We need a heavy-lift multirotor drone for fire brigades that fight high-rise and industrial fires. Ladders stop well below the top floors, and crews want to bring up a hose line or a rescue kit and see what is burning. It has to lift 75 kg on a hook, work up to 150 m high and stay up for four hours, in wind up to force 6, from -30 to +60 °C, and stand dust and spray to IP54. The crew needs a live picture, normal and thermal, and must be able to drop the load on command. The fire engine's generator can spare 40 kW of electricity. How you use that is up to you.

It flies over streets, so one dead motor must not bring it down. If its main source of power fails, it needs at least 3 minutes to land. Before anyone walks up to it, the crew must be able to make all motors dead, both from the ground station and at the aircraft itself.

It takes off from a clear circle of 4.2 m. On the truck it gets a space 2 m wide and 1.2 m high; the propellers may come off for the ride. Keep it under 110 kg empty, so that a crew can lift it down. We expect to sell about 60 a year. This is a premium product: reliability comes before price, but don't tie up money in big tools for that number. Materials, processes and suppliers are your choice.

**Design reasoning**

**What the brief turns into**

- I budget 85 kg empty, but the pieces with their cables add up to about 100 kg. The drives are therefore sized for 175 kg at take-off, or 1,717 N.
- Hover takes an estimated 25 kW. Four hours of that is 100 kWh.
- For a hard landing I take 3 g on the empty aircraft: about 740 N on each of four feet, rounded up to 750 N for the legs. The load is set down first.

**1. Power comes up a tether**

Each of the two reserve packs holds 66.6 V × 14 Ah = 932 Wh in 5.2 kg. At that density 100 kWh would weigh about 560 kg, so batteries alone are out. The tether runs at 1,000 V and carries 26 A; at the motors' 74 V it would have to carry about 340 A. Two bought 15 kW converters hang under the frame.

Two packs back up the bus. Nine tenths of their 1,865 Wh gives 4.0 minutes at 25 kW.

Cold packs would not give that, so each has a 300 W heating film, fed from the tether through its charger, on the ground and in flight. From -30 to +10 °C a pack takes up about 5.2 kg × 1 kJ/kg K × 40 K = 208 kJ, which is 12 minutes before losses. The flight controller blocks arming until both packs are warm.

**2. Twelve rotors on six arms**

- Twelve single arms with the same 1,194 mm propellers, spaced 1,300 mm apart, would span 6.2 m.
- Six single rotors would each have to lift 286 N, and a dead motor would take out a whole arm.
- Six coaxial pairs at 1,300 mm radius span 2 × (1,300 + 597) = 3,794 mm. Neighbouring tips pass about 100 mm apart at the closest pairs.

If one rotor stops, its partner lifts 175 N, and so does one rotor of opposite hand on the opposite arm. The other four arms lift 342 N each. No motor then exceeds 9.8 N·m, its rating.

**3. Direct drive, leaning 3°**

| Per rotor | Need | Available |
|---|---|---|
| Hover | 143 N, 8 N·m at 2,130 rpm | 9.8 N·m rated |
| Peak | 268 N | 15 N·m |

No gearbox is needed. Each motor leans 3° about its arm, upper and lower opposite ways. In yaw this adds 143 × sin 3° × 1.3 = 9.7 N·m to the 8 N·m of reaction torque. Two 6002 bearings sit between a shoulder and a circlip and hold thrust both ways, so one motor serves above and below the arm.

**4. Only the side arms fold, and they fold down**

Without propellers the aircraft is 2.79 m wide. The diagonal pods lie within about 1.5 m, so those four arms are one-piece tubes, clamped.

A vertical hinge would fold narrower, but its lock would have to hold the arm in flight. I put a horizontal 8 mm pin 44 mm below the tube's axis, so lift closes the joint. At peak, 535 N × 590 mm = 316 N·m. Over about 70 mm between pin and butting faces this pulls 4.5 kN, or 45 MPa in double shear. The latch carries only the arm's weight on the ground, tripled in a hard landing. A sensor under its hook blocks arming while it is up.

Two friction linings give 27 N·m. Over 90° they absorb 42 J, about what a dropped arm gains.

**5. Arms and frame**

The arms are carbon tubes, 50 × 2.5 mm. At the root sleeve's mouth 535 N × 888 mm = 475 N·m, which is 113 MPa. Two 4 mm 7075 plates, 76 mm apart, take the root moment as push and pull. Milled 6061 blocks join tubes to plates. A moulded shell would need large tools for 60 a year.

**6. Legs, and a hook below them**

A folded pod reaches 729 mm below the arm plane and the feet 823 mm, which leaves 94 mm to the ground. The canopy's top is 242 mm above the plane, so the height is 1,065 mm.

A hook under the converters would drop its load between the braces. Instead a rope bridle hangs it about 200 mm below the feet, in the middle, where a load falls clear. The skids arch up to meet the rope at 45°, so each side pulls 740 / (2 × sin 45.5°) = 519 N. The bridle goes limp on landing.

The tether has an anchor of its own, an eye under the lower plate. On the hook it would take its share of the 75 kg, fall with the load and pull its plug out. The eye sits 262 mm behind the middle, clear of the bridle, and 50 mm beside the plug, to which a slack loop leads on. At 500 N a 60 mm strip of the plate, over the 240 mm between two root blocks, takes 500 × 240 / 4 = 30 N·m, or 240 MPa across the anchor's two screw holes, just under half of what 7075 bears. Every 100 N of tether adds 100 / 6 = 16.7 N to each arm. Because it pulls behind the middle, the two rear diagonal arms each lift another 5.8 N, 22.5 N in all, and the front ones 5.8 N less than their share, 10.9 N.

The tether now hangs inside the landing gear. Drawn about 20° aft it touches the rear brace, 168 mm behind the eye and 393 mm below it; drawn about 25° forward or to the left, it touches the bay or a skid.

**7. Cables, cooling and making it dead**

- Two copper rings between the plates feed each controller through its own 100 A fuse.
- The arms' power and signal leads run inside the tubes. The folding arms hold 95 mm of slack for the 80 mm that the fold draws out. Rubber bungs keep water out of pod and frame.
- The finned controllers sit on the pods' sides, in the rotors' wash.
- A latching contactor feeds the bus, so a broken lead cannot open it in flight. The ground station, a hand-held stop, or a stop button or a key on the frame opens it.
- Button and key lie inside the ring of rotors. The hand-held stop is to come with the aircraft and work from outside the ring, through the same radio as the ground station; the model has only that radio's cut-off output. A hinged guard is to prevent a chance press, which in flight would drop the aircraft. It opens the contactor only on command, never on a lost signal.
- The bought three-axis camera has zoom and thermal cores and stands on gel mounts in the nose.

**Making**

- Laser-cut: plates, walls, busbars, gaskets; the converter bay is also folded.
- Milled: root blocks, folds, latches, motor plates, controller housings, tether anchor. Pocket corners are rounded for the cutter.
- Turned: motor bases, bells, shafts, mast.
- Own extruded profiles, sawn: pod bodies and leg sleeves. Walls run straight through.
- Bent tube, aged after bending: hoops and skids, with one bend radius of 80 mm.
- Investment-cast: tees. Sintered PA12: nose. Vacuum-formed ASA: canopy, with draft.
- Bought: carbon tubes, propellers, stators and magnet rings, converters, packs, camera, radar, release hook.

**Assembly and service**

1. Build and test the motors, and screw each to its plate.
2. Bond the folds to their tubes, pin them and set the friction.
3. Bolt root blocks, busbars, fuses and the tether's anchor to the lower plate.
4. Draw the cables, then push in, lock and clamp the arms.
5. Fit pods, then motors. Plug in each controller outside its window and screw it on last.
6. Add bay, walls, nose and upper plate, then landing gear and bridle.
7. Fit avionics, packs and canopy. Check motor order and direction, because the six arm leads are alike. Propellers go on last.

A feeder fuse is reached only by lifting the upper plate. I accept that for short, enclosed busbars.

**Check against the brief**

The model doesn't yet have the larger motors, converters and packs called for below.

| Target | Verdict |
|---|---|
| 75 kg on the hook | Met on the hook, rated for 100 kg, which the tether doesn't load. Missed at 150 m, because the tether on its own anchor comes on top of the 175 kg that the drives are sized for. Once its weight is known, motors, converters and packs must be sized for the sum, and for its pull behind the middle. The verdicts below hold for the 175 kg alone |
| 150 m | Missed with the full load, as above. The tether's weight at that height is not yet known, and must be worked out before the flight test |
| Four hours | To be tested; hover is within the motors' rating and the converters' 30 kW |
| 40 kW supply | Open at the generator. The aircraft takes 26 kW in hover, 32 kW at most, which leaves 8 kW for losses on the ground and in the tether; these have to be worked out |
| Force 6 | To be tested; peak lift is 1.87 times take-off weight. Wind can draw the tether against the rear brace, where it would chafe; whether it needs a guard there has to be flown |
| -30 to +60 °C | Open at +60 °C, otherwise to be tested. At +60 °C hover power rises to about 27 kW, and the packs, shut in under the canopy, pass the 60 °C that lithium polymer cells usually bear: they need cooling, or cells rated for more. Cold packs are the other weak point: from -30 °C their heating films need 12 minutes or more, and arming stays blocked until the packs are warm enough to carry a hover for 3 minutes. That temperature has to be tested |
| IP54 | Open. The converters draw outside air through the bay's open windows, and no protection is specified for them, their terminals, the camera, the latch sensors or the hook's servo. All must be bought to IP54 or sealed off; then to be tested |
| One motor dead | Not shown, even in calm air. The dead motor's partner then runs right at its 9.8 N·m rating, on an estimated torque, so gusts draw on the short-term peak. The larger motors must be sized for this case; to be flown |
| 3 min reserve | Not shown for hot or aged packs. New, warm ones give 4.0 min by calculation. Each then gives about 190 A of its steady 210 A, so the margin is thin; at +60 °C it is 3.7 min and 203 A. The charge limit of 4.1 V a cell, voltage sag and ageing still have to go into the sum, and the larger packs must cover them |
| Live picture, load release | Met by the bought camera, radio and hook; the tether stays on its anchor when the load falls. Whether a wide or swinging load chafes it has to be flown. A tether that snags cannot be let go in the air: whether its anchor needs a release, and at what pull, is still to be worked out, and the model has none |
| Motors dead from ground and aircraft | Open. While the radio works, the motors can be made dead from the ground station, and at the aircraft by the hand-held stop, which is still to be added, from outside the ring of rotors. Stop button and key on the frame only secure it once the rotors stand still. Ground station and hand-held stop share one radio: if that fails, nobody may enter the ring before the rotors stand still, and even then the motors are live. This stays open until the hand-held stop has a receiver of its own |
| 4.2 m circle | Met, 3.79 m |
| 2 m wide, 1.2 m high | Met, 1.78 m folded without propellers, and 1.07 m |
| 110 kg empty | Open. As drawn it comes to about 100 kg on paper, over my own budget. The larger motors, converters and packs must fit into the 10 kg left, and the rotors must lift what they add; to be weighed |
| 60 a year, price | No large tools; not costed |

One more compromise: the satellite antenna stands on the nose, where it sees the sky behind it, up to about 30°, only through the canopy. Reception needs a test.

design.py (build123d, millimetres) builds the pieces and their assembly, and ends with product, the parts list, where each made piece names the folder of its shop programs. Its other words: bodies: what moves as one, the first standing still; joins: how the copies of a body hold; joints: a tree, each at 0 in the pose drawn; stops: copies that meet at the end of a range; springs: their two ends; cables: drawn only; order: each copy with the way it comes from, and how far; show: about six seconds of the product at work; yearly: how many are made in a year; spec: the ratings, loads, sizes and flows of such a product; drives: what moves each axis; tools: tool points with their payload; balances: it walks, flies, swims or balances. Part 1 of 4:

FILE: design.py
import functools
import math

from build123d import *
from build123d.topology import topo_explore_connected_faces


# Layout
ARMS, ARM_R = 6, 1300  # centre to motor axis
FOLDING = (0, 3)  # the two side arms
LEAN = 3  # of each motor about its arm, for authority in yaw
PARKED = 9

# Centre frame
GAP = 76  # between the plates
LOWER_T, UPPER_T, WALL_T = 4, 4, 1.5
SIDE, CORNER = 326, 350  # centre to the walls, and to the arm roots
LOWER_OVER, UPPER_OVER = 3, 7  # the plates stand out by so much
SPACER_R, SPACER_D, POST = 235, 10, 15  # round spacers inside, square posts behind the walls
WALL_SCREW_X, WALL_SCREW_Z = 128, (-29, 0, 29)
ROOT_IN, ROOT_FLANGE, ROOT_BULKHEAD, ROOT_WING = 280, 14, 12, 14
ROOT_W, ROOT_WEB_IN, ROOT_WEB = 74, 27, 4
ROOT_SLEEVE = 62
ROOT_SCREWS = [(x, y) for x in (ROOT_IN + ROOT_BULKHEAD / 2, CORNER - ROOT_FLANGE / 2) for y in (-32, -16, 16, 32)]
ROOT_LOCK = CORNER - ROOT_FLANGE / 2

# Arm tubes and their pinch sleeves
TUBE_D, TUBE_BORE = 50, 45
SOCKET_D, BONDED_D, SHOULDER, LEAD_IN = 50.05, 50.2, 3, 0.5  # the tubes' ends are ground to 50 h8
SLEEVE_D = 58
LUG_W, LUG_L, LUG_DROP, LUG_LAND, BLEND = 16, 32, 42, 30, 6.5
PINCH_AT, PINCH_DROP = (6, 16, 26), 37  # from the sleeve's mouth, and below the axis
SLIT, SLIT_SAW, SLIT_RUN, SLIT_DROP = 2, 63, 28, 53
LOCK_HOLE = 5.2  # takes the tip of the screw that keeps a tube from turning
POWER_D, SIGNAL_D, SENSOR_D, BUNG_T = 6.5, 4, 1.5, 5  # an arm's leads, and the bungs round them
POWER_LANE, SIGNAL_LANE, SENSOR_LANE = 11, (12, 90), (21.5, 70)  # radius and bearing in the tube

# Fold
FOLD_R, FOLD_L, FOLD_D, FOLD_BORE, FOLD_END = 710, 85, 56, 42, 10
FOLD_RANGE, FOLD_CHAMFER = 90, 2  # no square edge meets the leads where the fold opens
PIN_DROP, KNUCKLE_R, KNUCKLE_CORNER, HEEL = 44, 12, 7.5, 18
PIN_D, PIN_L, PIN_HOLE, BUSH_D, BUSH_W = 8, 50, 8.05, 10, 12
FORK_W, FORK_GAP, FORK_L, FORK_RELIEF = 40, 30, 36, 2.5
FRICTION_D, FRICTION_T = 23, 2  # two linings under 4 kN brake the fold with 27 N m: they take the 41 J of a dropped arm, and keep a folded one still
DISC_D, DISC_BORE, DISC_T, DISCS_H = 16, 8.2, 0.9, 7.4  # eight disc springs, four and four; free they stand 7.9 high
TONGUE_W = FORK_GAP - 2 * FRICTION_T  # the linings are bonded on oversize, and ground until the tongue enters its fork with 0.05 to 0.1 of play, which the disc springs close
RIB_W, RIB_LAND, RIB_TOP = 22, 30, 45
LATCH_W, LATCH_SLOT, LATCH_RANGE = 12, 12.4, 8
LATCH_Z, LATCH_PIVOT, LATCH_CATCH, LATCH_UNDER, LATCH_TOP = 39, 68, -8, 43, 50
PIVOT_D, LATCH_EYE, CATCH_D, CATCH_PLAY = 5, 5.3, 6, 0.05  # with the play in its eye, the hook has 0.2 to spare as it drops over the pin
SPRING_X, SPRING_D, SPRING_WIRE, SPRING_LOW, SPRING_HIGH, SPRING_FREE = 79, 6, 0.9, 27.5, 47, 24
SPRING_COILS, SPRING_SEAT, SENSOR_X, SENSOR_HOLE, SENSOR_WAY = 11, 6.5, -17, -4.5, 5.5

# Pod
POD_L, POD_W, POD_H, POD_WALL, POD_END, POD_POST, POD_CORNER = 190, 88, 96, 2.5, 13, 13, 8
POD_SCREWS = [(x, y) for x in (-88, 88) for y in (-37, 37)]
POD_WINDOW = (114, 58)
DOWEL_AT, DOWEL_D, DOWEL_L, DOWEL_IN = (-85.5, 20), 3, 10, 6.5  # off centre: a motor plate seats only with its lean the right way
COLLAR_D, COLLAR_T, COLLAR_SLEEVE, COLLAR_PILOT, COLLAR_PILOT_L, COLLAR_PCD = 86, 10, 70, 56, 10, 72
PLATE_W, PLATE_T, PLATE_BOSS, MOTOR_SEAT = 100, 5.5, 82, 62
SEAL_T, SEAL_GAP, PLATE_LAND = 2, 1.5, 10.5  # gaskets, free and squeezed: the screws clamp metal lands beside them
RING_SEAL, RING_GROOVE, RING_AT = (53, 1.5), (53.7, 2), 4.5  # O-ring on the collar's pilot
SIDE_THREAD_L, END_THREAD_L = 8.2, 8  # blind, so that no screw hole passes a seal

# Speed controller
ESC_L, ESC_W, ESC_H, ESC_WALL, ESC_FLANGE_L, ESC_FLANGE_T = 126, 76, 44, 3, 146, 5
ESC_ROOM, ESC_FLOOR, ESC_FINS, ESC_FIN = 24, 3, 12, 2.5
ESC_KEY = 40  # the gasket's tabs lie between the flanges' lands
SPONGE_T = 2.4  # the controller's gasket, free: it is of sponge, which the thin strips beside the pod's window can squeeze
ESC_SCREWS = [(x, y) for x in (-68, 68) for y in (-30, 30)]
ESC_BOARD, ESC_BOARD_Z, BOARD_T, BOARD_R, BOARD_HOLE = (116, 66), 19, 1.6, 4, 3.2
ESC_SUPPLY, SUPPLY_PITCH, SUPPLY_SOCKET = (-21.5, 0), 11, (10.5, 21, 16)  # keyed sockets
ESC_MOTOR, PHASE_PITCH, MOTOR_SOCKET = (47, 0), 16, (12, 46, 16)
ESC_POWER = [(ESC_SUPPLY[0], s * SUPPLY_PITCH / 2) for s in (-1, 1)]
POLE_HOLE = 5  # plated, for the sockets' pins
ESC_PHASES = [(ESC_MOTOR[0], k * PHASE_PITCH) for k in (-1, 0, 1)]
ESC_SIGNALS = [(ESC_SUPPLY[0], y) for y in (14.5, 21.5)]  # in, and on to the pod's other controller
LAND_L, LAND_W = 12, 10  # the housing's lands under the board's screws
PAD_AT, PAD_SIZE, PAD_T, PAD_GAP = (21, 0), (34, 46), 1, 0.8  # under the transistors, free and squeezed
ESC_BOARD_SCREWS = [(x, y) for x in (-54, PAD_AT[0], 54) for y in (-29, 29)]

# Motor, measured up from its foot
FOOT_D, PILOT_D, PILOT_L, FOOT_PCD, FOOT_T = 76, 40, 2, 52, 10
BASE_D, BASE_CONE, SPOKES, SPOKE_W, SPOKE_SWEEP, SPOKE_IN, SPOKE_H = 92, 24, 6, 5, 40, 33.5, 22
LEAD_SLOT_R, LEAD_SLOT, LEAD_PITCH, LEAD_D = 33, (21, 7), 7, 5.5
LEAD_SEAL, LEAD_SEAL_T = (25, 10), 5  # in the motor plate
STATOR_D, STATOR_BORE, STATOR_Z, STATOR_H, STATOR_SLOTS, COIL_H = 128, 84, 26, 22, 36, 30
BEARING_D, BEARING_BORE, BEARING_W, BEARING_Z = 32, 15, 9, (10, 39)  # 6002-2RS C3, with lip seals
BEARING_SEAT, JOURNAL_D, BELL_HOLE = 32.01, 15.01, 14.96  # H7, in which the outer rings slide; k5; and a press on the journal
WAVE_D, WAVE_BORE, WAVE_T, WAVE_H, WAVE_GAP = 31.6, 26.4, 0.4, 1.6, 1.4  # a wave washer preloads the pair
BASE_H = 51
RING_D, RING_WALL, RING_Z, RING_H, MAGNETS, AIR_GAP = 145, 2.5, 23, 36, 42, 0.6
RIM_SCREWS, RIM_Z, RIM_T, RIM_H = 8, 54.5, 5, 9
BELL_WEB, BELL_HUB, BELL_NOSE, VENTS = 4, 52, 20, 8
PROP_SEAT, PROP_PCD, SPIGOT_D, SHAFT_HEAD, SHAFT_HEAD_T = 62, 36, 10, 22, 3
SHIM_T, CLIP_T, BORE_CLIP_T, CLIP_GROOVE, BORE_GROOVE = 0.5, 1, 1.2, 14.3, 33.7  # DIN 471 and DIN 472 grooves

# Propeller, 47 x 16 inch
PROP_R, PROP_PITCH, PROP_HUB, PROP_HUB_T, CAP_D, CAP_T = 597, 406, 56, 14, 52, 3
BLADE = [  # radius, chord, thickness, leading edge ahead of the axis, angle (None: from the pitch)
    (PROP_HUB / 2, 40, 10, 20, 0), (50, 42, 10, 21, 2), (75, 55, 10.5, 25, 9), (105, 78, 11, 30, 19), (140, 96, 10.5, 35, 22), (185, 100, 10, 36, None), (245, 92, 8.5, 34, None),
    (320, 80, 7, 30, None), (400, 67, 5.5, 25, None), (475, 56, 4, 20, None), (535, 46, 3, 16, None), (575, 35, 2.2, 10, None), (PROP_R, 14, 1.2, -2, None)]

# Landing gear
LEG_D, LEG_WALL, LEG_BEND, SPLAY = 35, 2, 80, 14
GEAR_X, GEAR_Y = 231, 328  # the hoop's axis, and where the legs' lines meet it
JOINT_AT, TEE_AT, FOOT_AT = 122, 422, 781  # down the leg
ARCH_RISE, ARCH_TOP, ARCH_ANGLE = 208, 105, 60
FOOT_Y, FOOT_L, FOOT_OD = 345, 100, 47
SKID_DRAIN_Y, SKID_DRAIN_D = 405, 4  # under the tube, beside each foot: the water that enters at the splices leaves here
HOOP_CLAMP_Y, CLAMP_L, CLAMP_W, CLAMP_H, CLAMP_BOLTS, CLAMP_GAP = 180, 64, 24, 22, 49, 1
LEG_SLEEVE_D, LEG_SLEEVE_L, LEG_SLEEVE_FLAT, LEG_SLEEVE_BOLTS, LEG_SLEEVE_LIPS = 50, 50, 46, 26, (58, 12)
LEG_SPIGOT = (LEG_D - 2 * LEG_WALL - 0.3, 24, 110)  # outside, inside, length: it carries the bending across each splice
BRACE_D, BRACE_WALL = 30, 2
TEE_WALL, TEE_L, TEE_REACH, TEE_SEAT, TEE_PLAY = 4, 72, 68, 26, 0.3
TEE_ROWS, TEE_BEARINGS, TEE_BRACE_RIVETS = (-26, 0, 26), (88, 124), (38, 56)
RIVET_D, RIVET_HOLE = 4, 4.1
BRIDLE_RING, BRIDLE_W, BRIDLE_EAR, BRIDLE_EYE, BRIDLE_GAP = 44, 12, 28, 32, 3
ROPE_D, SWIVEL_DROP = 3, 968
HOOK_PIVOT, HOOK_R, HOOK_T, HOOK_CASE, HOOK_THROAT, HOOK_SEAT, RELEASE_RANGE = (10, -33), 25, 6, 14, 14, -50, 75  # from the middle of the upper eye
SERVO_CASE_L = 40  # the case reaches so far behind the throat, and holds a servo of 30 x 10 x 30
ANTENNA_AT, ANTENNA_OFF, ANTENNA_D, ANTENNA_CLAMP_T = (305, 492), 45, 6, 8

# Canopy
CANOPY_T, CANOPY_SHEET = 2, 3
CANOPY_TOP, CANOPY_KNEE, CANOPY_RIM = 242, 95, 35
CANOPY_SIDE, CANOPY_CROWN, CANOPY_CORNER, CANOPY_DRAFT, CANOPY_EDGE, CANOPY_BLEND = 264, 214, 286, 3, 14, 7
SKIRT = 11  # beyond the walls
EAR_W, EAR_TOP, EAR_IN, EAR_OUT = 70, 106, 296, 322
HUMP_W, HUMP_IN, HUMP_OUT = 96, 76, 60  # over the side arms' roots
STEP_W, STEP_H, STEP_LEAN = 140, 6, 55  # over the other roots
CANOPY_SCREW_X, CANOPY_SCREW_R, CANOPY_POST, CANOPY_HOLE, CANOPY_WASHER_T = 56, 312, 10, 6, 1.5  # the holes let the plastic grow with heat
GASKET_W, GASKET_T, GASKET_SINK = 7, 14, 2.6  # drawn free: the canopy squeezes it to the height of its posts

# Nose
NOSE_W, NOSE_L, NOSE_LOW, NOSE_HIGH, NOSE_WALL, NOSE_EAR = 108, 88, -54, 32, 3, 13
NOSE_SCREW_Z, NOSE_THICK = (-20, 20), 6  # the roof and the ears are thicker than the walls
RADAR_W, RADAR_H, RADAR_T, RADAR_Z, RADAR_RIM = 112, 90, 18, -17, 7
RADAR_SCREWS, RADAR_PLUG = [(x, z) for x in (-34, 34) for z in (-23, 23)], (-20, 12)
BALL_D, BALL_Z, NECK_D, NOSE_AXIS = 108, -138, 42, 380
DAMPERS = [(x, y) for x in (-32, 32) for y in (-20, 20)]
FLOOR_T, FLOOR_SCREWS = 2, [(x, y) for x in (-48, 48) for y in (-29, 42)]
MAST_D, MAST_H, MAST_TOP_D, MAST_TOP_T, MAST_STUD, MAST_BORE, GNSS_PCD = 30, 78, 70, 8, 16, 9, 56
GNSS_D, GNSS_DOME, GNSS_H = 112, 82, 36

# Bay
BAY_W, BAY_L, BAY_H, BAY_T, BAY_BEND, BAY_FLANGE = 382, 400, 143, 1.5, 2, 20
BAY_SCREWS, BAY_TAB, BAY_TAB_SCREWS = (-150, -50, 50, 150), 180, (-70, 70)  # in the end flanges, and in a tab on each side
BAY_WINDOW, BAY_WINDOW_R, BAY_WINDOW_Z = (336, 56), 4, 39
CONVERTER, CONVERTER_X, FAN_D, FAN_PITCH, FAN_SCREW_PITCH = (152, 380, 68), 88, 48, 64, 44
CONVERTER_SCREWS = [(x, y) for x in (-60, 60) for y in (-160, 160)]
HANGER_D = 12
ANCHOR_AT, ANCHOR_BASE, ANCHOR_SCREW, ANCHOR_EYE = (-50, 262), (24, 60, 10), 20, (14, 28, 8, 26)  # the tether's, beside its plug; the eye's hole, width, thickness and drop

# Power and avionics
BUS_PLUS, BUS_MINUS, BUS_W, BUS_T, BUS_TAB = 64, 150, 26, 3, (100, 32)  # the plus ring is fed at a tab: its reach and width
INSULATOR_H, TALL_INSULATOR_H, CLINCH_D = 20, 30, 8.7  # the plus ring stands the higher, so that its leads clear the minus ring
FUSE_PITCH, FUSE_SIDE, FUSE_BODY, FUSE_TAG = 42, 12, (17.7, 26), (12.7, 1)  # BS 88 bolted tags
BATTERY, BATTERY_X, STRAP_Y, STRAP_W, STRAP_T, STRAP_FOOT = (92, 250, 118), 128, (-60, 60), 25, 2, 20
BATTERY_KEY, BATTERY_KEY_Y = 12, 100  # a boss under each pack enters the deck, so that a pack seats one way round only
CHARGER, CHARGER_Y, CHARGER_SCREWS, CHARGER_STUD = (70, 50, 30), 186, (-43, 43), 12
CONTROLLER, CONTROLLER_FEET = (96, 66, 26), [(x, y) for x in (-56, 56) for y in (-25, 25)]
HUB_BOARD, HUB_Y, HUB_POST = (146, 90), -122, 8
HUB_SCREWS = [(x, y) for x in (-68, 68) for y in (-40, 40)]
HUB_SOCKETS = {
    **{f"arm {k + 1}": (x, 38) for k, x in enumerate((35, 21, -21, -35, -7, 7))},
    **{name: (x, 28) for name, x in (("left latch", -36), ("stop", -24), ("radar", -12), ("satellite", 0), ("camera", 12), ("arming", 24), ("right latch", 36))},
    "left feed": (-65, -4), "right feed": (65, -4), "contactor": (-65, 24), "current": (65, 24), "throttle": (-53, 24), "controller": (53, 24), "release": (36, -38), "radio": (50, -38)}
RADIO, RADIO_Y, RADIO_SCREWS, RADIO_PORT = (90, 56, 30), -222, (-52, 52), (16, 18)
CONTACTOR_Y, CONTACTOR_SCREWS = 150, (-42, 42)
STOP_X, ARMING_X = 36, -36
POWER_WAY, SIGNAL_WAY, NOSE_WAY, LEG_WAY = 20, 8, 25, 6  # holes for grommets; the 4 mm plugs of the leads in the legs pass them

# Metric screws: pitch and clearance hole. Every screw in a tapped hole is set with threadlocker, which also seals it
PITCH = {3: 0.5, 4: 0.7, 5: 0.8, 6: 1, 16: 1, 24: 1.5}
CLEAR = {3: 3.4, 4: 4.5, 5: 5.5, 6: 6.6}
THREAD_L, SMALL_THREAD_L = 12, 5.5  # depth of blind M5 and M3 threads

UP, DOWN = (Align.CENTER, Align.CENTER, Align.MIN), (Align.CENTER, Align.CENTER, Align.MAX)
X, Y, Z = Vector(1, 0, 0), Vector(0, 1, 0), Vector(0, 0, 1)


def sin(degrees):
    return math.sin(math.radians(degrees))


def cos(degrees):
    return math.cos(math.radians(degrees))


def tan(degrees):
    return math.tan(math.radians(degrees))


def polar(r, degrees):
    return r * cos(degrees), r * sin(degrees)


def facing(point, way):
    """A place at point whose z axis looks along way."""
    return Plane(origin=point, z_dir=way).location


def ring_of(r, count, start=0, z=0):
    return [Pos(*polar(r, start + 360 * k / count), z) for k in range(count)]


def bore(places, d, depth):
    """Holes down the z axis of each place."""
    with Locations(*places):
        Cylinder(d / 2, depth, align=DOWN, mode=Mode.SUBTRACT)


def tap(places, d, depth):
    """Blind tapped holes: the thread at its major diameter, and the core hole beyond it."""
    bore(places, d, depth)
    bore(places, d - PITCH[d], depth + 2 * PITCH[d])


def rod(place, d, length):
    with Locations(place):
        Cylinder(d / 2, length, align=UP)


def block(x, y, z, mode=Mode.ADD):
    """A box between the given limits."""
    with Locations((sum(x) / 2, sum(y) / 2, sum(z) / 2)):
        Box(abs(x[1] - x[0]), abs(y[1] - y[0]), abs(z[1] - z[0]), mode=mode)


def mirrored(points):
    return [(-u, v) for u, v in points] + points[::-1]


def about(width):
    return -width / 2, width / 2


def outline(points, plane=Plane.XY, radius=0):
    """A sketch with straight sides through the points."""
    with BuildSketch(plane) as sketch:
        with BuildLine():
            Polyline(*points, close=True)
        make_face()
        if radius:
            fillet(sketch.vertices(), radius)
    return sketch.sketch


def turned(points):
    """Revolves a profile of (radius, height) points about z."""
    revolve(outline(points, Plane.XZ), axis=Axis.Z)


def inside_corners(part):
    return [e for e in part.edges() if e.length > 0.01 and len(topo_explore_connected_faces(e)) == 2 and e.is_interior]


def groove(d, span):
    """A groove round a shaft, down to diameter d."""
    revolve(outline([(d / 2, span[0]), (d, span[0]), (d, span[1]), (d / 2, span[1])], Plane.XZ), axis=Axis.Z, mode=Mode.SUBTRACT)


def hexagon(side, corner):
    """The frame's outline: a hexagon with its corners cut off square to the arms."""
    half = (side - corner * cos(30)) / sin(30)
    return [tuple(Vector(corner, s * half).rotate(Axis.Z, 60 * k))[:2] for k in range(ARMS) for s in (-1, 1)]


# Places that several pieces share
ARM = [Rot(0, 0, 60 * k) for k in range(ARMS)]
WALL = [Rot(0, 0, 60 * k) for k in range(ARMS)]  # wall 0 is the front one, at -y; wall 3 the rear one
LOWER_Z, UPPER_Z = -GAP / 2 - LOWER_T, GAP / 2 + UPPER_T  # the plates' outer faces
MOTOR_ON_PLATE = Pos(0, 0, MOTOR_SEAT) * Rot(LEAN, 0, 0)
TUBE_START, TUBE_END = ROOT_IN + SHOULDER, ARM_R - POD_L / 2 + COLLAR_PILOT_L - SHOULDER
POD_LOCK = -POD_L / 2 - COLLAR_T / 2
GEAR_Z = LOWER_Z - CLAMP_H
GEAR = [Rot(0, 0, turn) * Pos(GEAR_X, 0, GEAR_Z) * Rot(0, -SPLAY, 0) for turn in (0, 180)]  # right, left: each side's tubes lie in its yz plane
LEG = [Pos(0, s * GEAR_Y, 0) * Rot(s * SPLAY, 0, 0) for s in (-1, 1)]  # in a side's frame; z points up the leg
INWARD = Vector(-cos(SPLAY), 0, sin(SPLAY))  # the braces' direction in a side's frame
BRACE_RISE = math.degrees(math.asin(sin(SPLAY) * cos(SPLAY)))  # off square to the leg
SKID_DROP = FOOT_AT * cos(SPLAY)
NOSE_BACK = -SIDE - WALL_T
BAY_Z = LOWER_Z - BAY_H


# ---------------------------------------------------------------- motor

FOOT_HOLES = ring_of(FOOT_PCD / 2, 4, 45)
PROP_HOLES = ring_of(PROP_PCD / 2, 4, 45)
RIM_HOLES = [facing((*polar(RING_D / 2, a), RIM_Z), (*polar(1, a), 0)) for a in (360 * k / RIM_SCREWS for k in range(RIM_SCREWS))]
BEARING_TOP = BEARING_Z[1] + BEARING_W
CLIP_Z = BEARING_Z[0] - SHIM_T - CLIP_T
BELL_D, BELL_TOP = RING_D - 2 * RING_WALL, RING_Z + RING_H


def lead_slot(plane, size):
    with BuildSketch(plane) as slot:
        with Locations((LEAD_SLOT_R, 0)):
            SlotOverall(*size, rotation=90)
    return slot.sketch


SEAT_R, SEAT_TOP = STATOR_BORE / 2 - 0.02, STATOR_Z + STATOR_H  # the stator is bonded on
BASE_FOOT = [(PILOT_D / 2 - 0.4, -PILOT_L), (PILOT_D / 2 - 0.02, 0.4 - PILOT_L), (PILOT_D / 2 - 0.02, 0), (FOOT_D / 2, 0), (FOOT_D / 2, 3), (BASE_D / 2, BASE_CONE)]
BASE_CROWN = [(PILOT_D / 2, BASE_H), (PILOT_D / 2, SEAT_TOP), (SEAT_R - 0.5, SEAT_TOP), (SEAT_R, SEAT_TOP - 0.5), (SEAT_R, STATOR_Z), (BASE_D / 2, STATOR_Z)]
BASE_BORE = [(BEARING_D / 2 + 0.5, -PILOT_L), (BEARING_SEAT / 2, 0.5 - PILOT_L), (BEARING_SEAT / 2, BEARING_TOP), (BEARING_D / 2 - 2.5, BEARING_TOP), (BEARING_D / 2 - 2.5, BASE_H)]


def make_motor_base():
    with BuildPart() as base:
        turned(BASE_FOOT + BASE_CROWN[::-1] + BASE_BORE[::-1])
        bore([Pos(0, 0, BEARING_Z[0])], BORE_GROOVE, BORE_CLIP_T + CLIP_PLAY)
        with BuildSketch(Plane.XY.offset(FOOT_T)):  # air way between bearing tube and stator seat
            Circle(FOOT_D / 2)
            Circle(PILOT_D / 2, mode=Mode.SUBTRACT)
        extrude(amount=BASE_H, mode=Mode.SUBTRACT)
        with BuildSketch() as windows:  # between the swept spokes
            Circle(BASE_D / 2 + 14)
            with PolarLocations(SPOKE_IN, SPOKES, 25):
                with Locations(Rot(0, 0, SPOKE_SWEEP) * Pos(14, 0)):
                    Rectangle(50, SPOKE_W, mode=Mode.SUBTRACT)
            Circle(SPOKE_IN, mode=Mode.SUBTRACT)
            fillet([v for v in windows.vertices() if math.hypot(v.X, v.Y) < SPOKE_IN + 1], 4.5)
        extrude(amount=SPOKE_H, mode=Mode.SUBTRACT)
        extrude(lead_slot(Plane.XY, LEAD_SLOT), amount=FOOT_T, mode=Mode.SUBTRACT)
        bore([Pos(0, 0, FOOT_T) * p for p in FOOT_HOLES], 5, FOOT_T)
    return base.part


def make_stator():
    with BuildPart() as stator:
        with BuildSketch(Plane.XY.offset(STATOR_Z)):  # lamination stack
            Circle(STATOR_D / 2)
            Circle(STATOR_BORE / 2, mode=Mode.SUBTRACT)
        extrude(amount=STATOR_H)
        with BuildSketch(Plane.XY.offset(STATOR_Z + (STATOR_H - COIL_H) / 2)):  # coils
            Circle(STATOR_D / 2 - 2.5)
            Circle(BASE_D / 2 + 1.5, mode=Mode.SUBTRACT)
        extrude(amount=COIL_H)
        with BuildSketch():
            with PolarLocations(BASE_D / 2 + 1, STATOR_SLOTS):
                Rectangle(20, 1.6, align=(Align.MIN, Align.CENTER))
        extrude(amount=BASE_H + 1, mode=Mode.SUBTRACT)
    return stator.part


def make_magnet_ring():
    with BuildPart() as ring:
        with BuildSketch(Plane.XY.offset(RING_Z)):
            Circle(RING_D / 2)
            Circle(BELL_D / 2, mode=Mode.SUBTRACT)
        extrude(amount=RING_H)
        with BuildSketch(Plane.XY.offset(STATOR_Z - 1)):  # magnets
            with PolarLocations(STATOR_D / 2 + AIR_GAP, MAGNETS):
                Rectangle(RING_D / 2 - STATOR_D / 2 - AIR_GAP - 1, 8, align=(Align.MIN, Align.CENTER))
        extrude(amount=STATOR_H + 2)
        bore(RIM_HOLES, CLEAR[3], RING_WALL + 0.5)
    return ring.part


RIM_R, RIM_LOW, HEAD_Z, BELL_HOLE_R = BELL_D / 2 - 0.02, BELL_TOP - RIM_H, PROP_SEAT - SHAFT_HEAD_T, BELL_HOLE / 2
BELL_UNDER = [(BELL_NOSE / 2, BEARING_TOP), (BELL_NOSE / 2, RIM_LOW), (RIM_R - 0.5, RIM_LOW), (RIM_R, RIM_LOW + 0.5), (RIM_R, BELL_TOP)]
BELL_CROWN = [(BELL_HUB / 2, PROP_SEAT), (BELL_HUB / 2 + 3, BELL_TOP)]
BELL_BORE = [(SHAFT_HEAD / 2 + 0.5, PROP_SEAT), (SHAFT_HEAD / 2 + 0.5, HEAD_Z), (BELL_HOLE_R + 0.6, HEAD_Z), (BELL_HOLE_R, HEAD_Z - 0.6), (BELL_HOLE_R, BEARING_TOP)]


def make_bell():
    with BuildPart() as bell:
        turned(BELL_UNDER + BELL_CROWN[::-1] + BELL_BORE)
        for inner, top in ((BELL_NOSE, BASE_H + 2), (BELL_HUB, BELL_TOP - BELL_WEB)):  # room over the bearing tube and the coils
            with BuildSketch(Plane.XY.offset(RIM_LOW)):
                Circle(BELL_D / 2 - RIM_T)
                Circle(inner / 2, mode=Mode.SUBTRACT)
            extrude(amount=top - RIM_LOW, mode=Mode.SUBTRACT)
        with BuildSketch(Plane.XY.offset(RIM_LOW)) as vents:
            Circle(BELL_D / 2 - RIM_T - 3)
            Circle(BELL_HUB / 2 + 6, mode=Mode.SUBTRACT)
            with PolarLocations(BELL_D / 3, VENTS):
                Rectangle(BELL_D / 3, 8, mode=Mode.SUBTRACT)
            fillet(vents.vertices(), 4.5)
        extrude(amount=RIM_H, mode=Mode.SUBTRACT)
        bore([Pos(0, 0, PROP_SEAT) * p for p in PROP_HOLES], 5, PROP_SEAT - RIM_LOW)
        bore(RIM_HOLES, 3, RING_WALL + RIM_T + 0.5)
    return bell.part


SHAFT_LOW, SHAFT_TOP, CLIP_PLAY = CLIP_Z - 2.5, PROP_SEAT + PROP_HUB_T - 1, 0.1
SHAFT_JOURNAL = [(JOURNAL_D / 2 - 0.6, SHAFT_LOW), (JOURNAL_D / 2, SHAFT_LOW + 0.6), (JOURNAL_D / 2, HEAD_Z), (SHAFT_HEAD / 2, HEAD_Z), (SHAFT_HEAD / 2, PROP_SEAT - 0.3)]
SHAFT_SPIGOT = [(SPIGOT_D / 2 - 0.6, SHAFT_TOP), (SPIGOT_D / 2 - 0.02, SHAFT_TOP - 0.6), (SPIGOT_D / 2 - 0.02, PROP_SEAT - 0.3)]


def make_motor_shaft():
    with BuildPart() as shaft:
        turned([(0, SHAFT_LOW), *SHAFT_JOURNAL, *SHAFT_SPIGOT[::-1], (0, SHAFT_TOP)])
        groove(CLIP_GROOVE, (CLIP_Z, CLIP_Z + CLIP_T + CLIP_PLAY))
    return shaft.part


def make_sleeve(outside, inside, length):
    with BuildPart() as sleeve:
        with BuildSketch():
            Circle(outside / 2)
            Circle(inside / 2, mode=Mode.SUBTRACT)
        extrude(amount=length)
    return sleeve.part


RACE_GAP = BEARING_Z[1] - BEARING_Z[0] - BEARING_W
RACE_SPACER = (BEARING_D - 0.2, BEARING_D - 5, RACE_GAP - WAVE_GAP)  # outside, inside, length
INNER_SPACER_BORE, INNER_SPACER_D, INNER_SPACER_COLLAR = 15.1, 19.5, (RACE_SPACER[1] - 0.8, 4)  # its collar keeps it in line until the shaft comes
INNER_SPACER_SIDE = [(INNER_SPACER_D / 2, RACE_GAP), *((r, RACE_GAP / 2 + z) for r, z in (
    (INNER_SPACER_D / 2, INNER_SPACER_COLLAR[1] / 2), (INNER_SPACER_COLLAR[0] / 2, INNER_SPACER_COLLAR[1] / 2)))]


def make_bearing_spacer():
    return make_sleeve(*RACE_SPACER)


def make_inner_spacer():  # backs the upper inner ring while the shaft is pressed in, so that no force passes the balls
    half = [(INNER_SPACER_BORE / 2, RACE_GAP), *INNER_SPACER_SIDE]
    with BuildPart() as spacer:
        turned(half + [(r, RACE_GAP - z) for r, z in half[::-1]])
    return spacer.part


CAP_RIM = [(CAP_D / 2 - 1, CAP_T), (CAP_D / 2, CAP_T - 1), (CAP_D / 2, 0)]


def make_propeller_cap():
    with BuildPart() as cap:
        turned([(0, CAP_T), *CAP_RIM, (0, 0)])
        bore([Pos(0, 0, CAP_T) * p for p in PROP_HOLES], CLEAR[5], CAP_T)
    return cap.part


def aerofoil(r, chord, thick, ahead, angle, hand):
    """A blade's section at radius r. Its crest stays just under the hub's top face, and its trailing edge droops."""
    angle = math.degrees(math.atan(PROP_PITCH / (2 * math.pi * r))) if angle is None else angle
    camber, stations = 0.04 * chord * min(angle / 6, 1), [(1 - cos(180 * k / 8)) / 2 for k in range(9)]
    half = [thick * (1.48 * s**0.5 - 0.63 * s - 1.76 * s**2 + 1.42 * s**3 - 0.51 * s**4) + 0.2 * s for s in stations]
    upper, lower = ([(s * chord, 4 * camber * s * (1 - s) + way * h) for s, h in zip(stations, half)] for way in (1, -1))
    flat = [(u * cos(angle) + v * sin(angle), v * cos(angle) - u * sin(angle)) for u, v in upper[::-1] + lower[1:]]
    crest = max(v for _, v in flat)
    points = [Vector(r, hand * (ahead - u), PROP_HUB_T - 1 + v - crest) for u, v in flat]
    return Wire([Edge.make_spline(points, parameters=list(range(len(points)))), Edge.make_line(points[-1], points[0])])


def make_propeller(hand):
    """hand 1 turns anticlockwise seen from above, -1 clockwise."""
    blade = Solid.make_loft([aerofoil(*row, hand) for row in BLADE])
    with BuildPart() as propeller:
        with BuildSketch():
            RectangleRounded(PROP_HUB, CAP_D + 2, 6)
        extrude(amount=PROP_HUB_T)
        with PolarLocations(0, 2):
            add(blade)
        bore([Pos(0, 0, PROP_HUB_T)], SPIGOT_D, PROP_HUB_T)
        bore([Pos(0, 0, PROP_HUB_T) * p for p in PROP_HOLES], CLEAR[5], PROP_HUB_T)
    return propeller.part


# ---------------------------------------------------------------- pod

COLLAR_HOLES = [facing((-POD_L / 2, *polar(COLLAR_PCD / 2, 45 + 90 * k)), -X) for k in range(4)]
POD_POSTS = [facing((x, y, s * POD_H / 2), s * Z) for x, y in POD_SCREWS for s in (-1, 1)]
POD_SIDES = [Pos(0, POD_W / 2, 0) * Rot(-90, 0, 0), Pos(0, -POD_W / 2, 0) * Rot(90, 0, 0)]
BOARD_IN_ESC = Pos(0, 0, ESC_BOARD_Z) * Rot(180, 0, 0)
FOOT_GRIP, FOOT_SINK = 7, 9.5  # the motor plate's thickness under the heads of the motor's screws, and their counterbores
PILOT_DEPTH = 9.5  # blind: no water passes from the motor into the pod
DOWELS = [facing((*DOWEL_AT, s * POD_H / 2), s * Z) for s in (-1, 1)]
DOWEL_HOLES = [Pos(s * DOWEL_AT[0], DOWEL_AT[1], POD_H / 2) * Rot(180, 0, 0) for s in (-1, 1)]  # one serves on top of the pod, the other under it
DOWEL_HOLE, DOWEL_DEPTH = DOWEL_D + 0.1, DOWEL_L - DOWEL_IN + 0.5
DRAIN = Pos(-PLATE_BOSS / 2 - 20, 0, POD_H / 2 + PLATE_T)  # open in the lower plate, plugged in the upper


def notched(size, notch):
    """The pod's outline, or one inside it, less a square at each of the pod's corners."""
    with BuildSketch() as plan:
        Rectangle(*size)
        with Locations(*((s * (POD_L / 2 - notch + POD_W / 2), t * (POD_W - notch)) for s in (-1, 1) for t in (-1, 1))):
            Rectangle(POD_W, POD_W, mode=Mode.SUBTRACT)
    return plan.sketch


def make_motor_plate():
    with BuildPart() as plate:
        with BuildSketch(Plane.XY.offset(POD_H / 2)):
            RectangleRounded(POD_L, PLATE_W, 3)
            with Locations((0, -PLATE_W / 2 - 4), (0, PLATE_W / 2 + 4)):  # waisted between its four ears
                RectangleRounded(POD_L - 30, PLATE_W - POD_W + 8, 6.5, mode=Mode.SUBTRACT)
        extrude(amount=PLATE_T)
        rod(Pos(0, 0, POD_H / 2), PLATE_BOSS, MOTOR_SEAT - POD_H / 2 + 3)
        extrude(Pos(0, 0, POD_H / 2) * notched((POD_L, PLATE_W), PLATE_LAND), amount=SEAL_GAP, mode=Mode.SUBTRACT)  # room for the gasket
        bore([MOTOR_ON_PLATE * Pos(0, 0, 8)], PLATE_BOSS + 6, 8)  # the leaning seat
        bore([MOTOR_ON_PLATE], PILOT_D, PILOT_DEPTH)
        bore(DOWEL_HOLES, DOWEL_HOLE, DOWEL_DEPTH)
        extrude(lead_slot(Plane(MOTOR_ON_PLATE), LEAD_SEAL), amount=-20, mode=Mode.SUBTRACT)
        bore([MOTOR_ON_PLATE * p for p in FOOT_HOLES], CLEAR[5], 20)
        bore([MOTOR_ON_PLATE * Pos(0, 0, -FOOT_GRIP) * p for p in FOOT_HOLES], FOOT_SINK, 13)
        bore([Pos(x, y, POD_H / 2 + PLATE_T) for x, y in POD_SCREWS], CLEAR[5], PLATE_T)
        bore([DRAIN], CLEAR[3], PLATE_T)
    return plate.part


def make_pod_gasket():
    with BuildPart() as gasket:
        with BuildSketch():
            add(notched((POD_L, POD_W), PLATE_LAND + 0.2))
            add(notched((POD_L - 12, POD_W - 12), PLATE_LAND + 6), mode=Mode.SUBTRACT)
        extrude(amount=SEAL_T)
    return gasket.part


def make_lead_seal():  # keeps water out of the pod
    with BuildPart() as seal:
        extrude(lead_slot(Plane.XY, LEAD_SEAL), amount=LEAD_SEAL_T)
        bore([Pos(LEAD_SLOT_R, k * LEAD_PITCH, LEAD_SEAL_T) for k in (-1, 0, 1)], LEAD_D, LEAD_SEAL_T)
    return seal.part


def pod_section():
    """The extruded profile: thin walls, a thick end for the collar, and posts that take the screws."""
    with BuildSketch() as section:
        RectangleRounded(POD_L, POD_W, POD_CORNER)
        with BuildSketch(mode=Mode.PRIVATE) as room:
            with Locations(((POD_END - POD_WALL) / 2, 0)):
                Rectangle(POD_L - POD_END - POD_WALL, POD_W - 2 * POD_WALL)
            with GridLocations(POD_L, POD_W, 2, 2):
                Rectangle(2 * POD_POST, 2 * POD_POST, mode=Mode.SUBTRACT)
            with GridLocations(2 * ESC_SCREWS[-1][0], POD_W, 2, 2):
                Rectangle(9, 22, mode=Mode.SUBTRACT)
            fillet(room.vertices(), 2)
        add(room.sketch, mode=Mode.SUBTRACT)
    return section.sketch


def make_pod_body():
    with BuildPart() as pod:
        extrude(pod_section(), amount=POD_H / 2, both=True)
        with BuildSketch(Plane.XZ):  # the controllers' capacitors and leads pass here
            RectangleRounded(*POD_WINDOW, BLEND)
        extrude(amount=POD_W / 2, both=True, mode=Mode.SUBTRACT)
        mouth = facing((-POD_L / 2, 0, 0), -X)
        bore([mouth], COLLAR_PILOT, POD_END)
        with Locations(mouth):
            Cone(COLLAR_PILOT / 2, COLLAR_PILOT / 2 + LEAD_IN, LEAD_IN, align=DOWN, mode=Mode.SUBTRACT)
        tap(COLLAR_HOLES, 5, END_THREAD_L)
        tap([side * Pos(x, y) for side in POD_SIDES for x, y in ESC_SCREWS], 4, SIDE_THREAD_L)
        tap(POD_POSTS, 5, THREAD_L)
        bore(DOWELS, DOWEL_D, DOWEL_IN)
    return pod.part


def cut_across(points, radius=0):
    extrude(outline(points, Plane.XZ, radius), amount=FOLD_D / 2, both=True, mode=Mode.SUBTRACT)


def pinch_screws(mouth, way):
    return [facing((mouth - way * at, LUG_W / 2, -PINCH_DROP), Y) for at in PINCH_AT]


def pinch_sleeve(root, mouth):
    """Adds a slit sleeve along x from root to mouth, with a lug for three screws under its mouth."""
    way = math.copysign(1, mouth - root)
    with BuildSketch(Plane.YZ.offset(root)) as section:
        Circle(SLEEVE_D / 2)
        Rectangle(LUG_W, LUG_DROP, align=(Align.CENTER, Align.MAX))
        fillet(section.vertices().filter_by(lambda v: abs(abs(v.X) - LUG_W / 2) < 0.01 and v.Y > 1 - LUG_DROP), BLEND)
    extrude(section.sketch, amount=mouth - root)


def pinch_cuts(root, mouth, corner):
    way = math.copysign(1, mouth - root)
    lug = mouth - way * LUG_L
    cut_across([(root, -LUG_LAND), (lug, -LUG_LAND), (lug, -2 * LUG_LAND), (root, -2 * LUG_LAND)], radius=corner)
    with BuildSketch(Plane.XZ) as slit:
        with Locations((mouth, -SLIT_DROP)):
            SlotCenterToCenter(2 * SLIT_RUN, SLIT_SAW)
    extrude(slit.sketch, amount=SLIT / 2, both=True, mode=Mode.SUBTRACT)
    bore(pinch_screws(mouth, way), CLEAR[4], LUG_W / 2)
    bore(pinch_screws(mouth, way), 4, LUG_W)


def socket(mouth, floor, end):
    """The bore for an arm tube, with a lead-in and a shoulder to stop on."""
    way = math.copysign(1, mouth - floor)
    place = facing((mouth, 0, 0), way * X)
    bore([place], SOCKET_D, abs(mouth - floor))
    bore([place], TUBE_BORE, abs(mouth - end))
    with Locations(place):
        Cone(SOCKET_D / 2, SOCKET_D / 2 + LEAD_IN, LEAD_IN, align=DOWN, mode=Mode.SUBTRACT)


def make_pod_collar():
    back = -POD_L / 2
    root = back - COLLAR_T
    with BuildPart() as collar:
        rod(facing((back, 0, 0), -X), COLLAR_D, COLLAR_T)
        rod(facing((back, 0, 0), X), COLLAR_PILOT - 0.1, COLLAR_PILOT_L)
        add(facing((back + RING_AT - RING_GROOVE[1] / 2, 0, 0), X) * make_sleeve(COLLAR_PILOT, *RING_GROOVE), mode=Mode.SUBTRACT)
        pinch_sleeve(root, root - COLLAR_SLEEVE)
        pinch_cuts(root, root - COLLAR_SLEEVE, BLEND)
        socket(root - COLLAR_SLEEVE, TUBE_END - ARM_R, back + COLLAR_PILOT_L)
        bore([p * Pos(0, 0, COLLAR_T) for p in COLLAR_HOLES], CLEAR[5], COLLAR_T)
        bore([Pos(POD_LOCK, 0, COLLAR_D / 2)], 5, COLLAR_D / 2)
    return collar.part


def make_controller_housing():
    with BuildPart() as housing:
        with BuildSketch():
            RectangleRounded(ESC_FLANGE_L, ESC_W, 3)
        extrude(amount=ESC_FLANGE_T)
        Box(ESC_L, ESC_W, ESC_H, align=UP)
        pitch = (ESC_L - ESC_FIN) / (ESC_FINS - 1)
        with Locations((0, 0, ESC_ROOM + ESC_FLOOR)):
            with GridLocations(pitch, 0, ESC_FINS - 1, 1):
                Box(pitch - ESC_FIN, ESC_W, ESC_H, align=UP, mode=Mode.SUBTRACT)
        with BuildSketch():  # room for the board
            RectangleRounded(ESC_L - 2 * ESC_WALL, ESC_W - 2 * ESC_WALL, 5.5)
        extrude(amount=ESC_BOARD_Z, mode=Mode.SUBTRACT)
        with BuildSketch():  # room for the gasket
            Rectangle(ESC_L, ESC_W)
            Rectangle(ESC_FLANGE_L, ESC_KEY)
        extrude(amount=SEAL_GAP, mode=Mode.SUBTRACT)
        side_pads = [((PAD_AT[0], s * (ESC_W / 2 - ESC_WALL)), (LAND_L, 2 * LAND_W)) for s in (-1, 1)]
        for depth, kept in ((PAD_GAP, side_pads), (ESC_ROOM - ESC_BOARD_Z, [(PAD_AT, (PAD_SIZE[0], ESC_W))])):  # under the board: six screw pads, and a ridge that takes the transistors' heat
            with BuildSketch(Plane.XY.offset(ESC_BOARD_Z)) as well:
                Rectangle(ESC_L - 2 * ESC_WALL, ESC_W - 2 * ESC_WALL)
                with GridLocations(ESC_L - 2 * ESC_WALL, ESC_W - 2 * ESC_WALL, 2, 2):
                    Rectangle(2 * LAND_W, 2 * LAND_W, mode=Mode.SUBTRACT)
                for at, size in kept:
                    with Locations(at):
                        Rectangle(*size, mode=Mode.SUBTRACT)
                fillet(well.vertices(), 4.5)
            extrude(amount=depth, mode=Mode.SUBTRACT)
        tap([BOARD_IN_ESC * Pos(x, y) for x, y in ESC_BOARD_SCREWS], 3, SMALL_THREAD_L)
        bore([Pos(x, y, ESC_FLANGE_T) for x, y in ESC_SCREWS], CLEAR[4], ESC_FLANGE_T)
    return housing.part


def make_controller_gasket():
    with BuildPart() as gasket:
        with BuildSketch():
            Rectangle(ESC_L - 0.4, ESC_W)
            Rectangle(ESC_FLANGE_L, ESC_KEY - 0.4)
            RectangleRounded(POD_WINDOW[0] + 2, POD_WINDOW[1] + 2, BLEND, mode=Mode.SUBTRACT)
        extrude(amount=SPONGE_T)
    return gasket.part


def make_thermal_pad():
    with BuildPart() as pad:
        with BuildSketch():
            RectangleRounded(*PAD_SIZE, 1)
        extrude(amount=PAD_T)
    return pad.part


def make_board(size, holes):
    with BuildPart() as board:
        with BuildSketch():
            RectangleRounded(*size, BOARD_R)
            with Locations(*holes):
                Circle(BOARD_HOLE / 2, mode=Mode.SUBTRACT)
        extrude(amount=BOARD_T)
    return board.part


def make_controller_board():
    with BuildPart() as board:
        add(make_board(ESC_BOARD, ESC_BOARD_SCREWS))
        bore([Pos(x, y, BOARD_T) for x, y in ESC_POWER + ESC_PHASES], POLE_HOLE, BOARD_T)
    return board.part


# ---------------------------------------------------------------- arms

WING_SCREWS = [Rot(0, 0, 90 + s * 30) * facing((-s * WALL_SCREW_X, -SIDE, z), -Y) for s in (-1, 1) for z in WALL_SCREW_Z]


def make_root_block():
    half = (SIDE - CORNER * cos(30)) / sin(30)
    tip = (CORNER - ROOT_WING * sin(30), half + ROOT_WING * cos(30))
    back, neck = CORNER - ROOT_FLANGE, ROOT_IN + ROOT_BULKHEAD
    side = [(CORNER, half), tip, (back, tip[1] - (tip[0] - back) * tan(30)), (back, ROOT_WEB_IN + ROOT_WEB), (neck, ROOT_WEB_IN + ROOT_WEB), (neck, ROOT_W / 2), (ROOT_IN, ROOT_W / 2)]
    with BuildPart() as root:
        with BuildSketch() as plan:
            add(outline(side + [(x, -y) for x, y in side[::-1]]))
            fillet(plan.vertices().filter_by(lambda v: abs(abs(v.Y) - ROOT_WEB_IN - ROOT_WEB) < 0.01), 5.5)
            with Locations(((back + neck) / 2, 0)):
                RectangleRounded(back - neck, 2 * ROOT_WEB_IN, 6.5, mode=Mode.SUBTRACT)
        extrude(amount=GAP / 2, both=True)
        pinch_sleeve(CORNER, CORNER + ROOT_SLEEVE)
        pinch_cuts(CORNER, CORNER + ROOT_SLEEVE, 0)
        socket(CORNER + ROOT_SLEEVE, TUBE_START, ROOT_IN)
        tap([facing((x, y, s * GAP / 2), s * Z) for x, y in ROOT_SCREWS for s in (-1, 1)], 5, THREAD_L)
        bore([Pos(ROOT_LOCK, 0, GAP / 2)], 5, GAP / 2)
        tap(WING_SCREWS, 3, SMALL_THREAD_L)
    return root.part


def make_arm_tube(start, end):
    """Roll-wrapped carbon tube, bought cut to length, with ground ends and the holes for its lock screws."""
    with BuildPart() as tube:
        with BuildSketch(Plane.YZ.offset(start)):
            Circle(TUBE_D / 2)
            Circle(TUBE_BORE / 2, mode=Mode.SUBTRACT)
        extrude(amount=end - start)
        bore([Pos(x, 0, TUBE_D) for x in (ROOT_LOCK, ARM_R + POD_LOCK) if start < x < end], LOCK_HOLE, 2 * TUBE_D)
    return tube.part


def fold_section(x, below, depth):
    """A fold sleeve's section at x: the latch's rib on top, and a keel of the given width and depth below."""
    with BuildSketch(Plane.YZ.offset(x)) as section:
        Circle(FOLD_D / 2)
        Rectangle(RIB_W, RIB_TOP, align=(Align.CENTER, Align.MIN))
        if below:
            Rectangle(below, depth, align=(Align.CENTER, Align.MAX))
        fillet(section.vertices().filter_by(lambda v: abs(math.hypot(v.X, v.Y) - FOLD_D / 2) < 0.01 and abs(v.Y) > 1), BLEND)
    return section.sketch


def fold_socket(way):
    place = facing((way * FOLD_L, 0, 0), way * X)
    bore([place], BONDED_D, FOLD_L - FOLD_END)
    bore([place], FOLD_BORE, FOLD_L)
    with Locations(place):
        Cone(BONDED_D / 2, BONDED_D / 2 + LEAD_IN, LEAD_IN, align=DOWN, mode=Mode.SUBTRACT)
    with Locations(facing((0, 0, 0), -way * X)):
        Cone(FOLD_BORE / 2, FOLD_BORE / 2 + FOLD_CHAMFER, FOLD_CHAMFER, align=DOWN, mode=Mode.SUBTRACT)


def make_inner_fold():
    floor = KNUCKLE_R - PIN_DROP
    with BuildPart() as fold:
        rod(facing((0, 0, 0), -X), FOLD_D, FOLD_L)
        extrude(fold_section(0, FORK_W, -floor), amount=-FORK_L)
        with BuildSketch(Plane.XZ) as cheek:
            add(outline([(KNUCKLE_R, floor), (-FORK_L, floor), (-FORK_L, floor - 2), (-KNUCKLE_R / 2, -PIN_DROP - KNUCKLE_R), (KNUCKLE_R, -PIN_DROP - KNUCKLE_R)]))
            fillet(cheek.vertices().filter_by(lambda v: v.X > -KNUCKLE_R), KNUCKLE_CORNER)
        extrude(amount=FORK_W / 2, both=True)
        block((-FORK_L, KNUCKLE_R), about(FORK_GAP), (floor, -2 * PIN_DROP), Mode.SUBTRACT)  # the fork; its floor stops the heel
        with BuildSketch(Plane.XY.offset(floor)):  # room for the tongue's corner
            RectangleRounded(2 * KNUCKLE_R - 4, FORK_GAP, 4.5)
        extrude(amount=FORK_RELIEF, mode=Mode.SUBTRACT)
        block((-FORK_L, 0), about(LATCH_SLOT), (RIB_LAND, RIB_TOP), Mode.SUBTRACT)
        cut_across([(-FORK_L, RIB_LAND + 2), (-FORK_L + 16, RIB_TOP), (-FORK_L, RIB_TOP)])
        fold_socket(-1)
        bore([facing((0, FORK_W / 2, -PIN_DROP), Y)], PIN_HOLE, FORK_W)  # the shoulder bears in both cheeks
        bore([facing((LATCH_CATCH, RIB_W / 2, LATCH_Z), Y)], CATCH_D, RIB_W)
        bore([Pos(SENSOR_HOLE, 0, RIB_LAND)], SENSOR_WAY, RIB_LAND)
    return fold.part

def make_outer_fold():
    low, top = -PIN_DROP - HEEL, KNUCKLE_R - PIN_DROP
    with BuildPart() as fold:
        extrude(fold_section(0, 0, 0), amount=FOLD_L)
        extrude(fold_section(0, TONGUE_W, -top), amount=FORK_L)
        with BuildSketch(Plane.XZ) as tongue:
            add(outline([(-KNUCKLE_R, top), (-KNUCKLE_R, low), (0, low), (FORK_L, top - 2), (FORK_L, top)]))
            fillet(tongue.vertices().filter_by(lambda v: v.X < 0 and v.Y > -PIN_DROP), KNUCKLE_CORNER)
        extrude(amount=TONGUE_W / 2, both=True)
        cut_across([(10, RIB_TOP + 8), (20, RIB_LAND), (LATCH_PIVOT - 12, RIB_LAND), (LATCH_PIVOT - 4, RIB_TOP + 8)], radius=4.5)
        cut_across([(LATCH_PIVOT + 4, RIB_TOP + 8), (LATCH_PIVOT + 10, RIB_LAND), (FOLD_L + 10, RIB_LAND), (FOLD_L + 10, RIB_TOP + 8)], radius=4.5)
        block((0, 20), about(RIB_W), (LATCH_UNDER, RIB_TOP), Mode.SUBTRACT)  # the latch rests here
        block((LATCH_PIVOT - 20, FOLD_L), about(LATCH_SLOT), (RIB_LAND, RIB_TOP), Mode.SUBTRACT)
        fold_socket(1)
        bore([facing((0, TONGUE_W / 2, -PIN_DROP), Y)], BUSH_D, TONGUE_W)  # H7, for the bushes
        bore([facing((LATCH_PIVOT, RIB_W / 2, LATCH_Z), Y)], PIVOT_D, RIB_W)
        bore([Pos(SPRING_X, 0, RIB_LAND)], SPRING_SEAT, RIB_LAND - SPRING_LOW)
    return fold.part


def make_latch():
    """Its pull runs through its pivot, so the arm's weight cannot open it, and holds it fast until a hand lifts the arm."""
    hook, heel = LATCH_CATCH - CATCH_D / 2 - CATCH_PLAY, 6
    heel_z = LATCH_Z - (LATCH_Z - RIB_LAND - heel * sin(LATCH_RANGE)) / cos(LATCH_RANGE)  # meets the rib when the hook is up
    seat = SPRING_HIGH - 2
    with BuildPart() as latch:
        with BuildSketch(Plane.XZ) as side:
            add(outline([(-33, LATCH_TOP + 1), (-33, LATCH_TOP - 3), (-27, LATCH_UNDER), (hook - 6, LATCH_Z - 4), (hook, LATCH_Z - 4), (hook, LATCH_UNDER), (LATCH_PIVOT - 10, LATCH_UNDER),
                         (LATCH_PIVOT - 5, heel_z + 1.5), (LATCH_PIVOT + heel, heel_z), (LATCH_PIVOT + heel, seat), (SPRING_X + 6, seat), (SPRING_X + 10, LATCH_TOP + 2), (106, 60), (105, 64),
                         (SPRING_X + 4, LATCH_TOP + 4), (LATCH_PIVOT, LATCH_TOP), (-20, LATCH_TOP)]))
        extrude(amount=LATCH_W / 2, both=True)
        bore([facing((LATCH_PIVOT, LATCH_W / 2, LATCH_Z), Y)], LATCH_EYE, LATCH_W)
        bore([facing((SPRING_X, 0, seat), -Z)], SPRING_SEAT, SPRING_HIGH - seat)
    return latch.part


def make_latch_spring():
    return make_sleeve(SPRING_D, SPRING_D - 2 * SPRING_WIRE, SPRING_HIGH - SPRING_LOW)


def make_cable_bung():  # bonded into a folding arm's tube and round its leads: water that enters the fold reaches neither pod nor frame
    with BuildPart() as bung:
        with BuildSketch():
            Circle(TUBE_BORE / 2)
            holes(ring_of(POWER_LANE, 4, 45), POWER_D)
            holes([Pos(*polar(*SIGNAL_LANE))], SIGNAL_D)
            with PolarLocations(TUBE_BORE / 2, 1, SENSOR_LANE[1]):  # a notch for the latch sensor's lead, filled with the glue
                SlotCenterToCenter(TUBE_BORE - 2 * SENSOR_LANE[0], SENSOR_D, mode=Mode.SUBTRACT)
        extrude(amount=BUNG_T)
    return bung.part


def make_latch_sensor():  # 1 mm under the shut hook's foot
    with BuildPart() as sensor:
        Box(14, 10, 4, align=UP)
    return sensor.part


# ---------------------------------------------------------------- centre frame

NOSE_SCREW_X = (NOSE_W + NOSE_EAR + 1) / 2
SPACERS = [*(Pos(*polar(SPACER_R, a)) for a in (30, 150, 210, 330)), Pos(-30, 0), Pos(30, 0)]
POSTS = [wall * Pos(x, POST / 2 - SIDE) for k, wall in enumerate(WALL) for x in ((0,) if k % 3 else (-NOSE_SCREW_X, NOSE_SCREW_X))]
FRAME_HOLES = [arm * Pos(x, y) for arm in ARM for x, y in ROOT_SCREWS] + SPACERS + POSTS
HOOP_CLAMPS = [Pos(s * GEAR_X, t * HOOP_CLAMP_Y) for s in (1, -1) for t in (-1, 1)]
HOOP_BOLTS = [Pos(s * CLAMP_BOLTS / 2, 0) for s in (-1, 1)]
BAY_HOLES = [Pos(x, s * (BAY_L / 2 + BAY_FLANGE - 8)) for s in (-1, 1) for x in BAY_SCREWS]
BAY_HOLES += [Pos(s * (BAY_W / 2 + BAY_FLANGE - 8), y) for s in (-1, 1) for y in BAY_TAB_SCREWS]
ANCHOR_HOLES = [Pos(ANCHOR_AT[0], ANCHOR_AT[1] + s * ANCHOR_SCREW) for s in (-1, 1)]
LUG_SIDE = 32  # an arm's minus leads leave their busbar so far to its side
FUSES = [arm * Pos(math.sqrt(BUS_PLUS**2 - FUSE_SIDE**2), s * FUSE_SIDE) for arm in ARM for s in (-1, 1)]  # one for each controller
FUSE_POSTS = [fuse * Pos(FUSE_PITCH, 0) for fuse in FUSES]
PLUS_POSTS = [Pos(*polar(BUS_PLUS, a)) for a in (210, 330)]
MINUS_POSTS = [arm * Pos(math.sqrt(BUS_MINUS**2 - LUG_SIDE**2), LUG_SIDE) for arm in ARM]
PLUS_FEED = Pos(0, BUS_TAB[0]) * Rot(0, 0, -90)
CONVERTER_FEEDS = [Pos(*polar(BUS_MINUS, a)) * Rot(0, 0, turn) for a, turn in ((30, 180), (150, 0))]
BATTERY_FEEDS = [Pos(*polar(BUS_MINUS, a)) * Rot(0, 0, turn) for a, turn in ((330, -78), (210, -102))]
FEED_REACH = 26  # from an angled lug's bolt to its barrel
RISER, DROPPER, SIGNAL_Y, COAX_Y = (46, 180), (149, -166), -56, 95  # where cables pass the plates
RISERS, DROPPERS = ([Pos(s * x, y) for s in (1, -1)] for x, y in (RISER, DROPPER))
POWER_WAYS = RISERS + [p * Pos(FEED_REACH, 0) for p in CONVERTER_FEEDS]
SIGNAL_WAYS = [Pos(GEAR_X, -COAX_Y), *(Pos(-GEAR_X, s * COAX_Y) for s in (-1, 1))]
DRAINS = [arm * Pos(ROOT_IN - 15, 0) for arm in ARM]  # clear of the bay
STRAP_HOLES = [Pos(s * (BATTERY[0] / 2 + STRAP_T + STRAP_FOOT - 8), 0) for s in (-1, 1)]
STRAPS = [Pos(s * BATTERY_X, y) for s in (1, -1) for y in STRAP_Y]
CANOPY_POSTS = [wall * Pos((0, 1, -1)[k % 3] * CANOPY_SCREW_X, -CANOPY_SCREW_R) for k, wall in enumerate(WALL)]
SENSOR_Y, SENSOR_SCREWS = BUS_TAB[0] - FEED_REACH, (-28, 28)
CHARGERS = [Pos(s * BATTERY_X, CHARGER_Y) for s in (1, -1)]
DECK_HOLES = CANOPY_POSTS + [Pos(x, y) for x, y in CONTROLLER_FEET] + [strap * hole for strap in STRAPS for hole in STRAP_HOLES]
DECK_HOLES += [Pos(x, y) for xs, y in ((RADIO_SCREWS, RADIO_Y), (CONTACTOR_SCREWS, CONTACTOR_Y), (SENSOR_SCREWS, SENSOR_Y)) for x in xs]
DECK_HOLES += [charger * Pos(x, 0) for charger in CHARGERS for x in CHARGER_SCREWS]
HUB_HOLES = [Pos(x, HUB_Y + y) for x, y in HUB_SCREWS]


def holes(places, d):
    with Locations(*places):
        Circle(d / 2, mode=Mode.SUBTRACT)


def slots(places, length, width, radius):
    with Locations(*places):
        RectangleRounded(length, width, radius, mode=Mode.SUBTRACT)


def make_lower_plate():
    with BuildPart() as plate:
        with BuildSketch():
            add(outline(hexagon(SIDE + LOWER_OVER, CORNER + LOWER_OVER), radius=6))
            holes(FRAME_HOLES, CLEAR[5])
            holes([clamp * bolt for clamp in HOOP_CLAMPS for bolt in HOOP_BOLTS] + ANCHOR_HOLES + [Pos(), PLUS_FEED] + PLUS_POSTS + FUSE_POSTS + MINUS_POSTS, CLEAR[6])
            holes(BAY_HOLES, 4)
            holes(DRAINS, 5)
            for ways, d in ((POWER_WAYS, POWER_WAY), (SIGNAL_WAYS, SIGNAL_WAY)):
                holes(ways, d)
        extrude(amount=LOWER_T)
    return plate.part
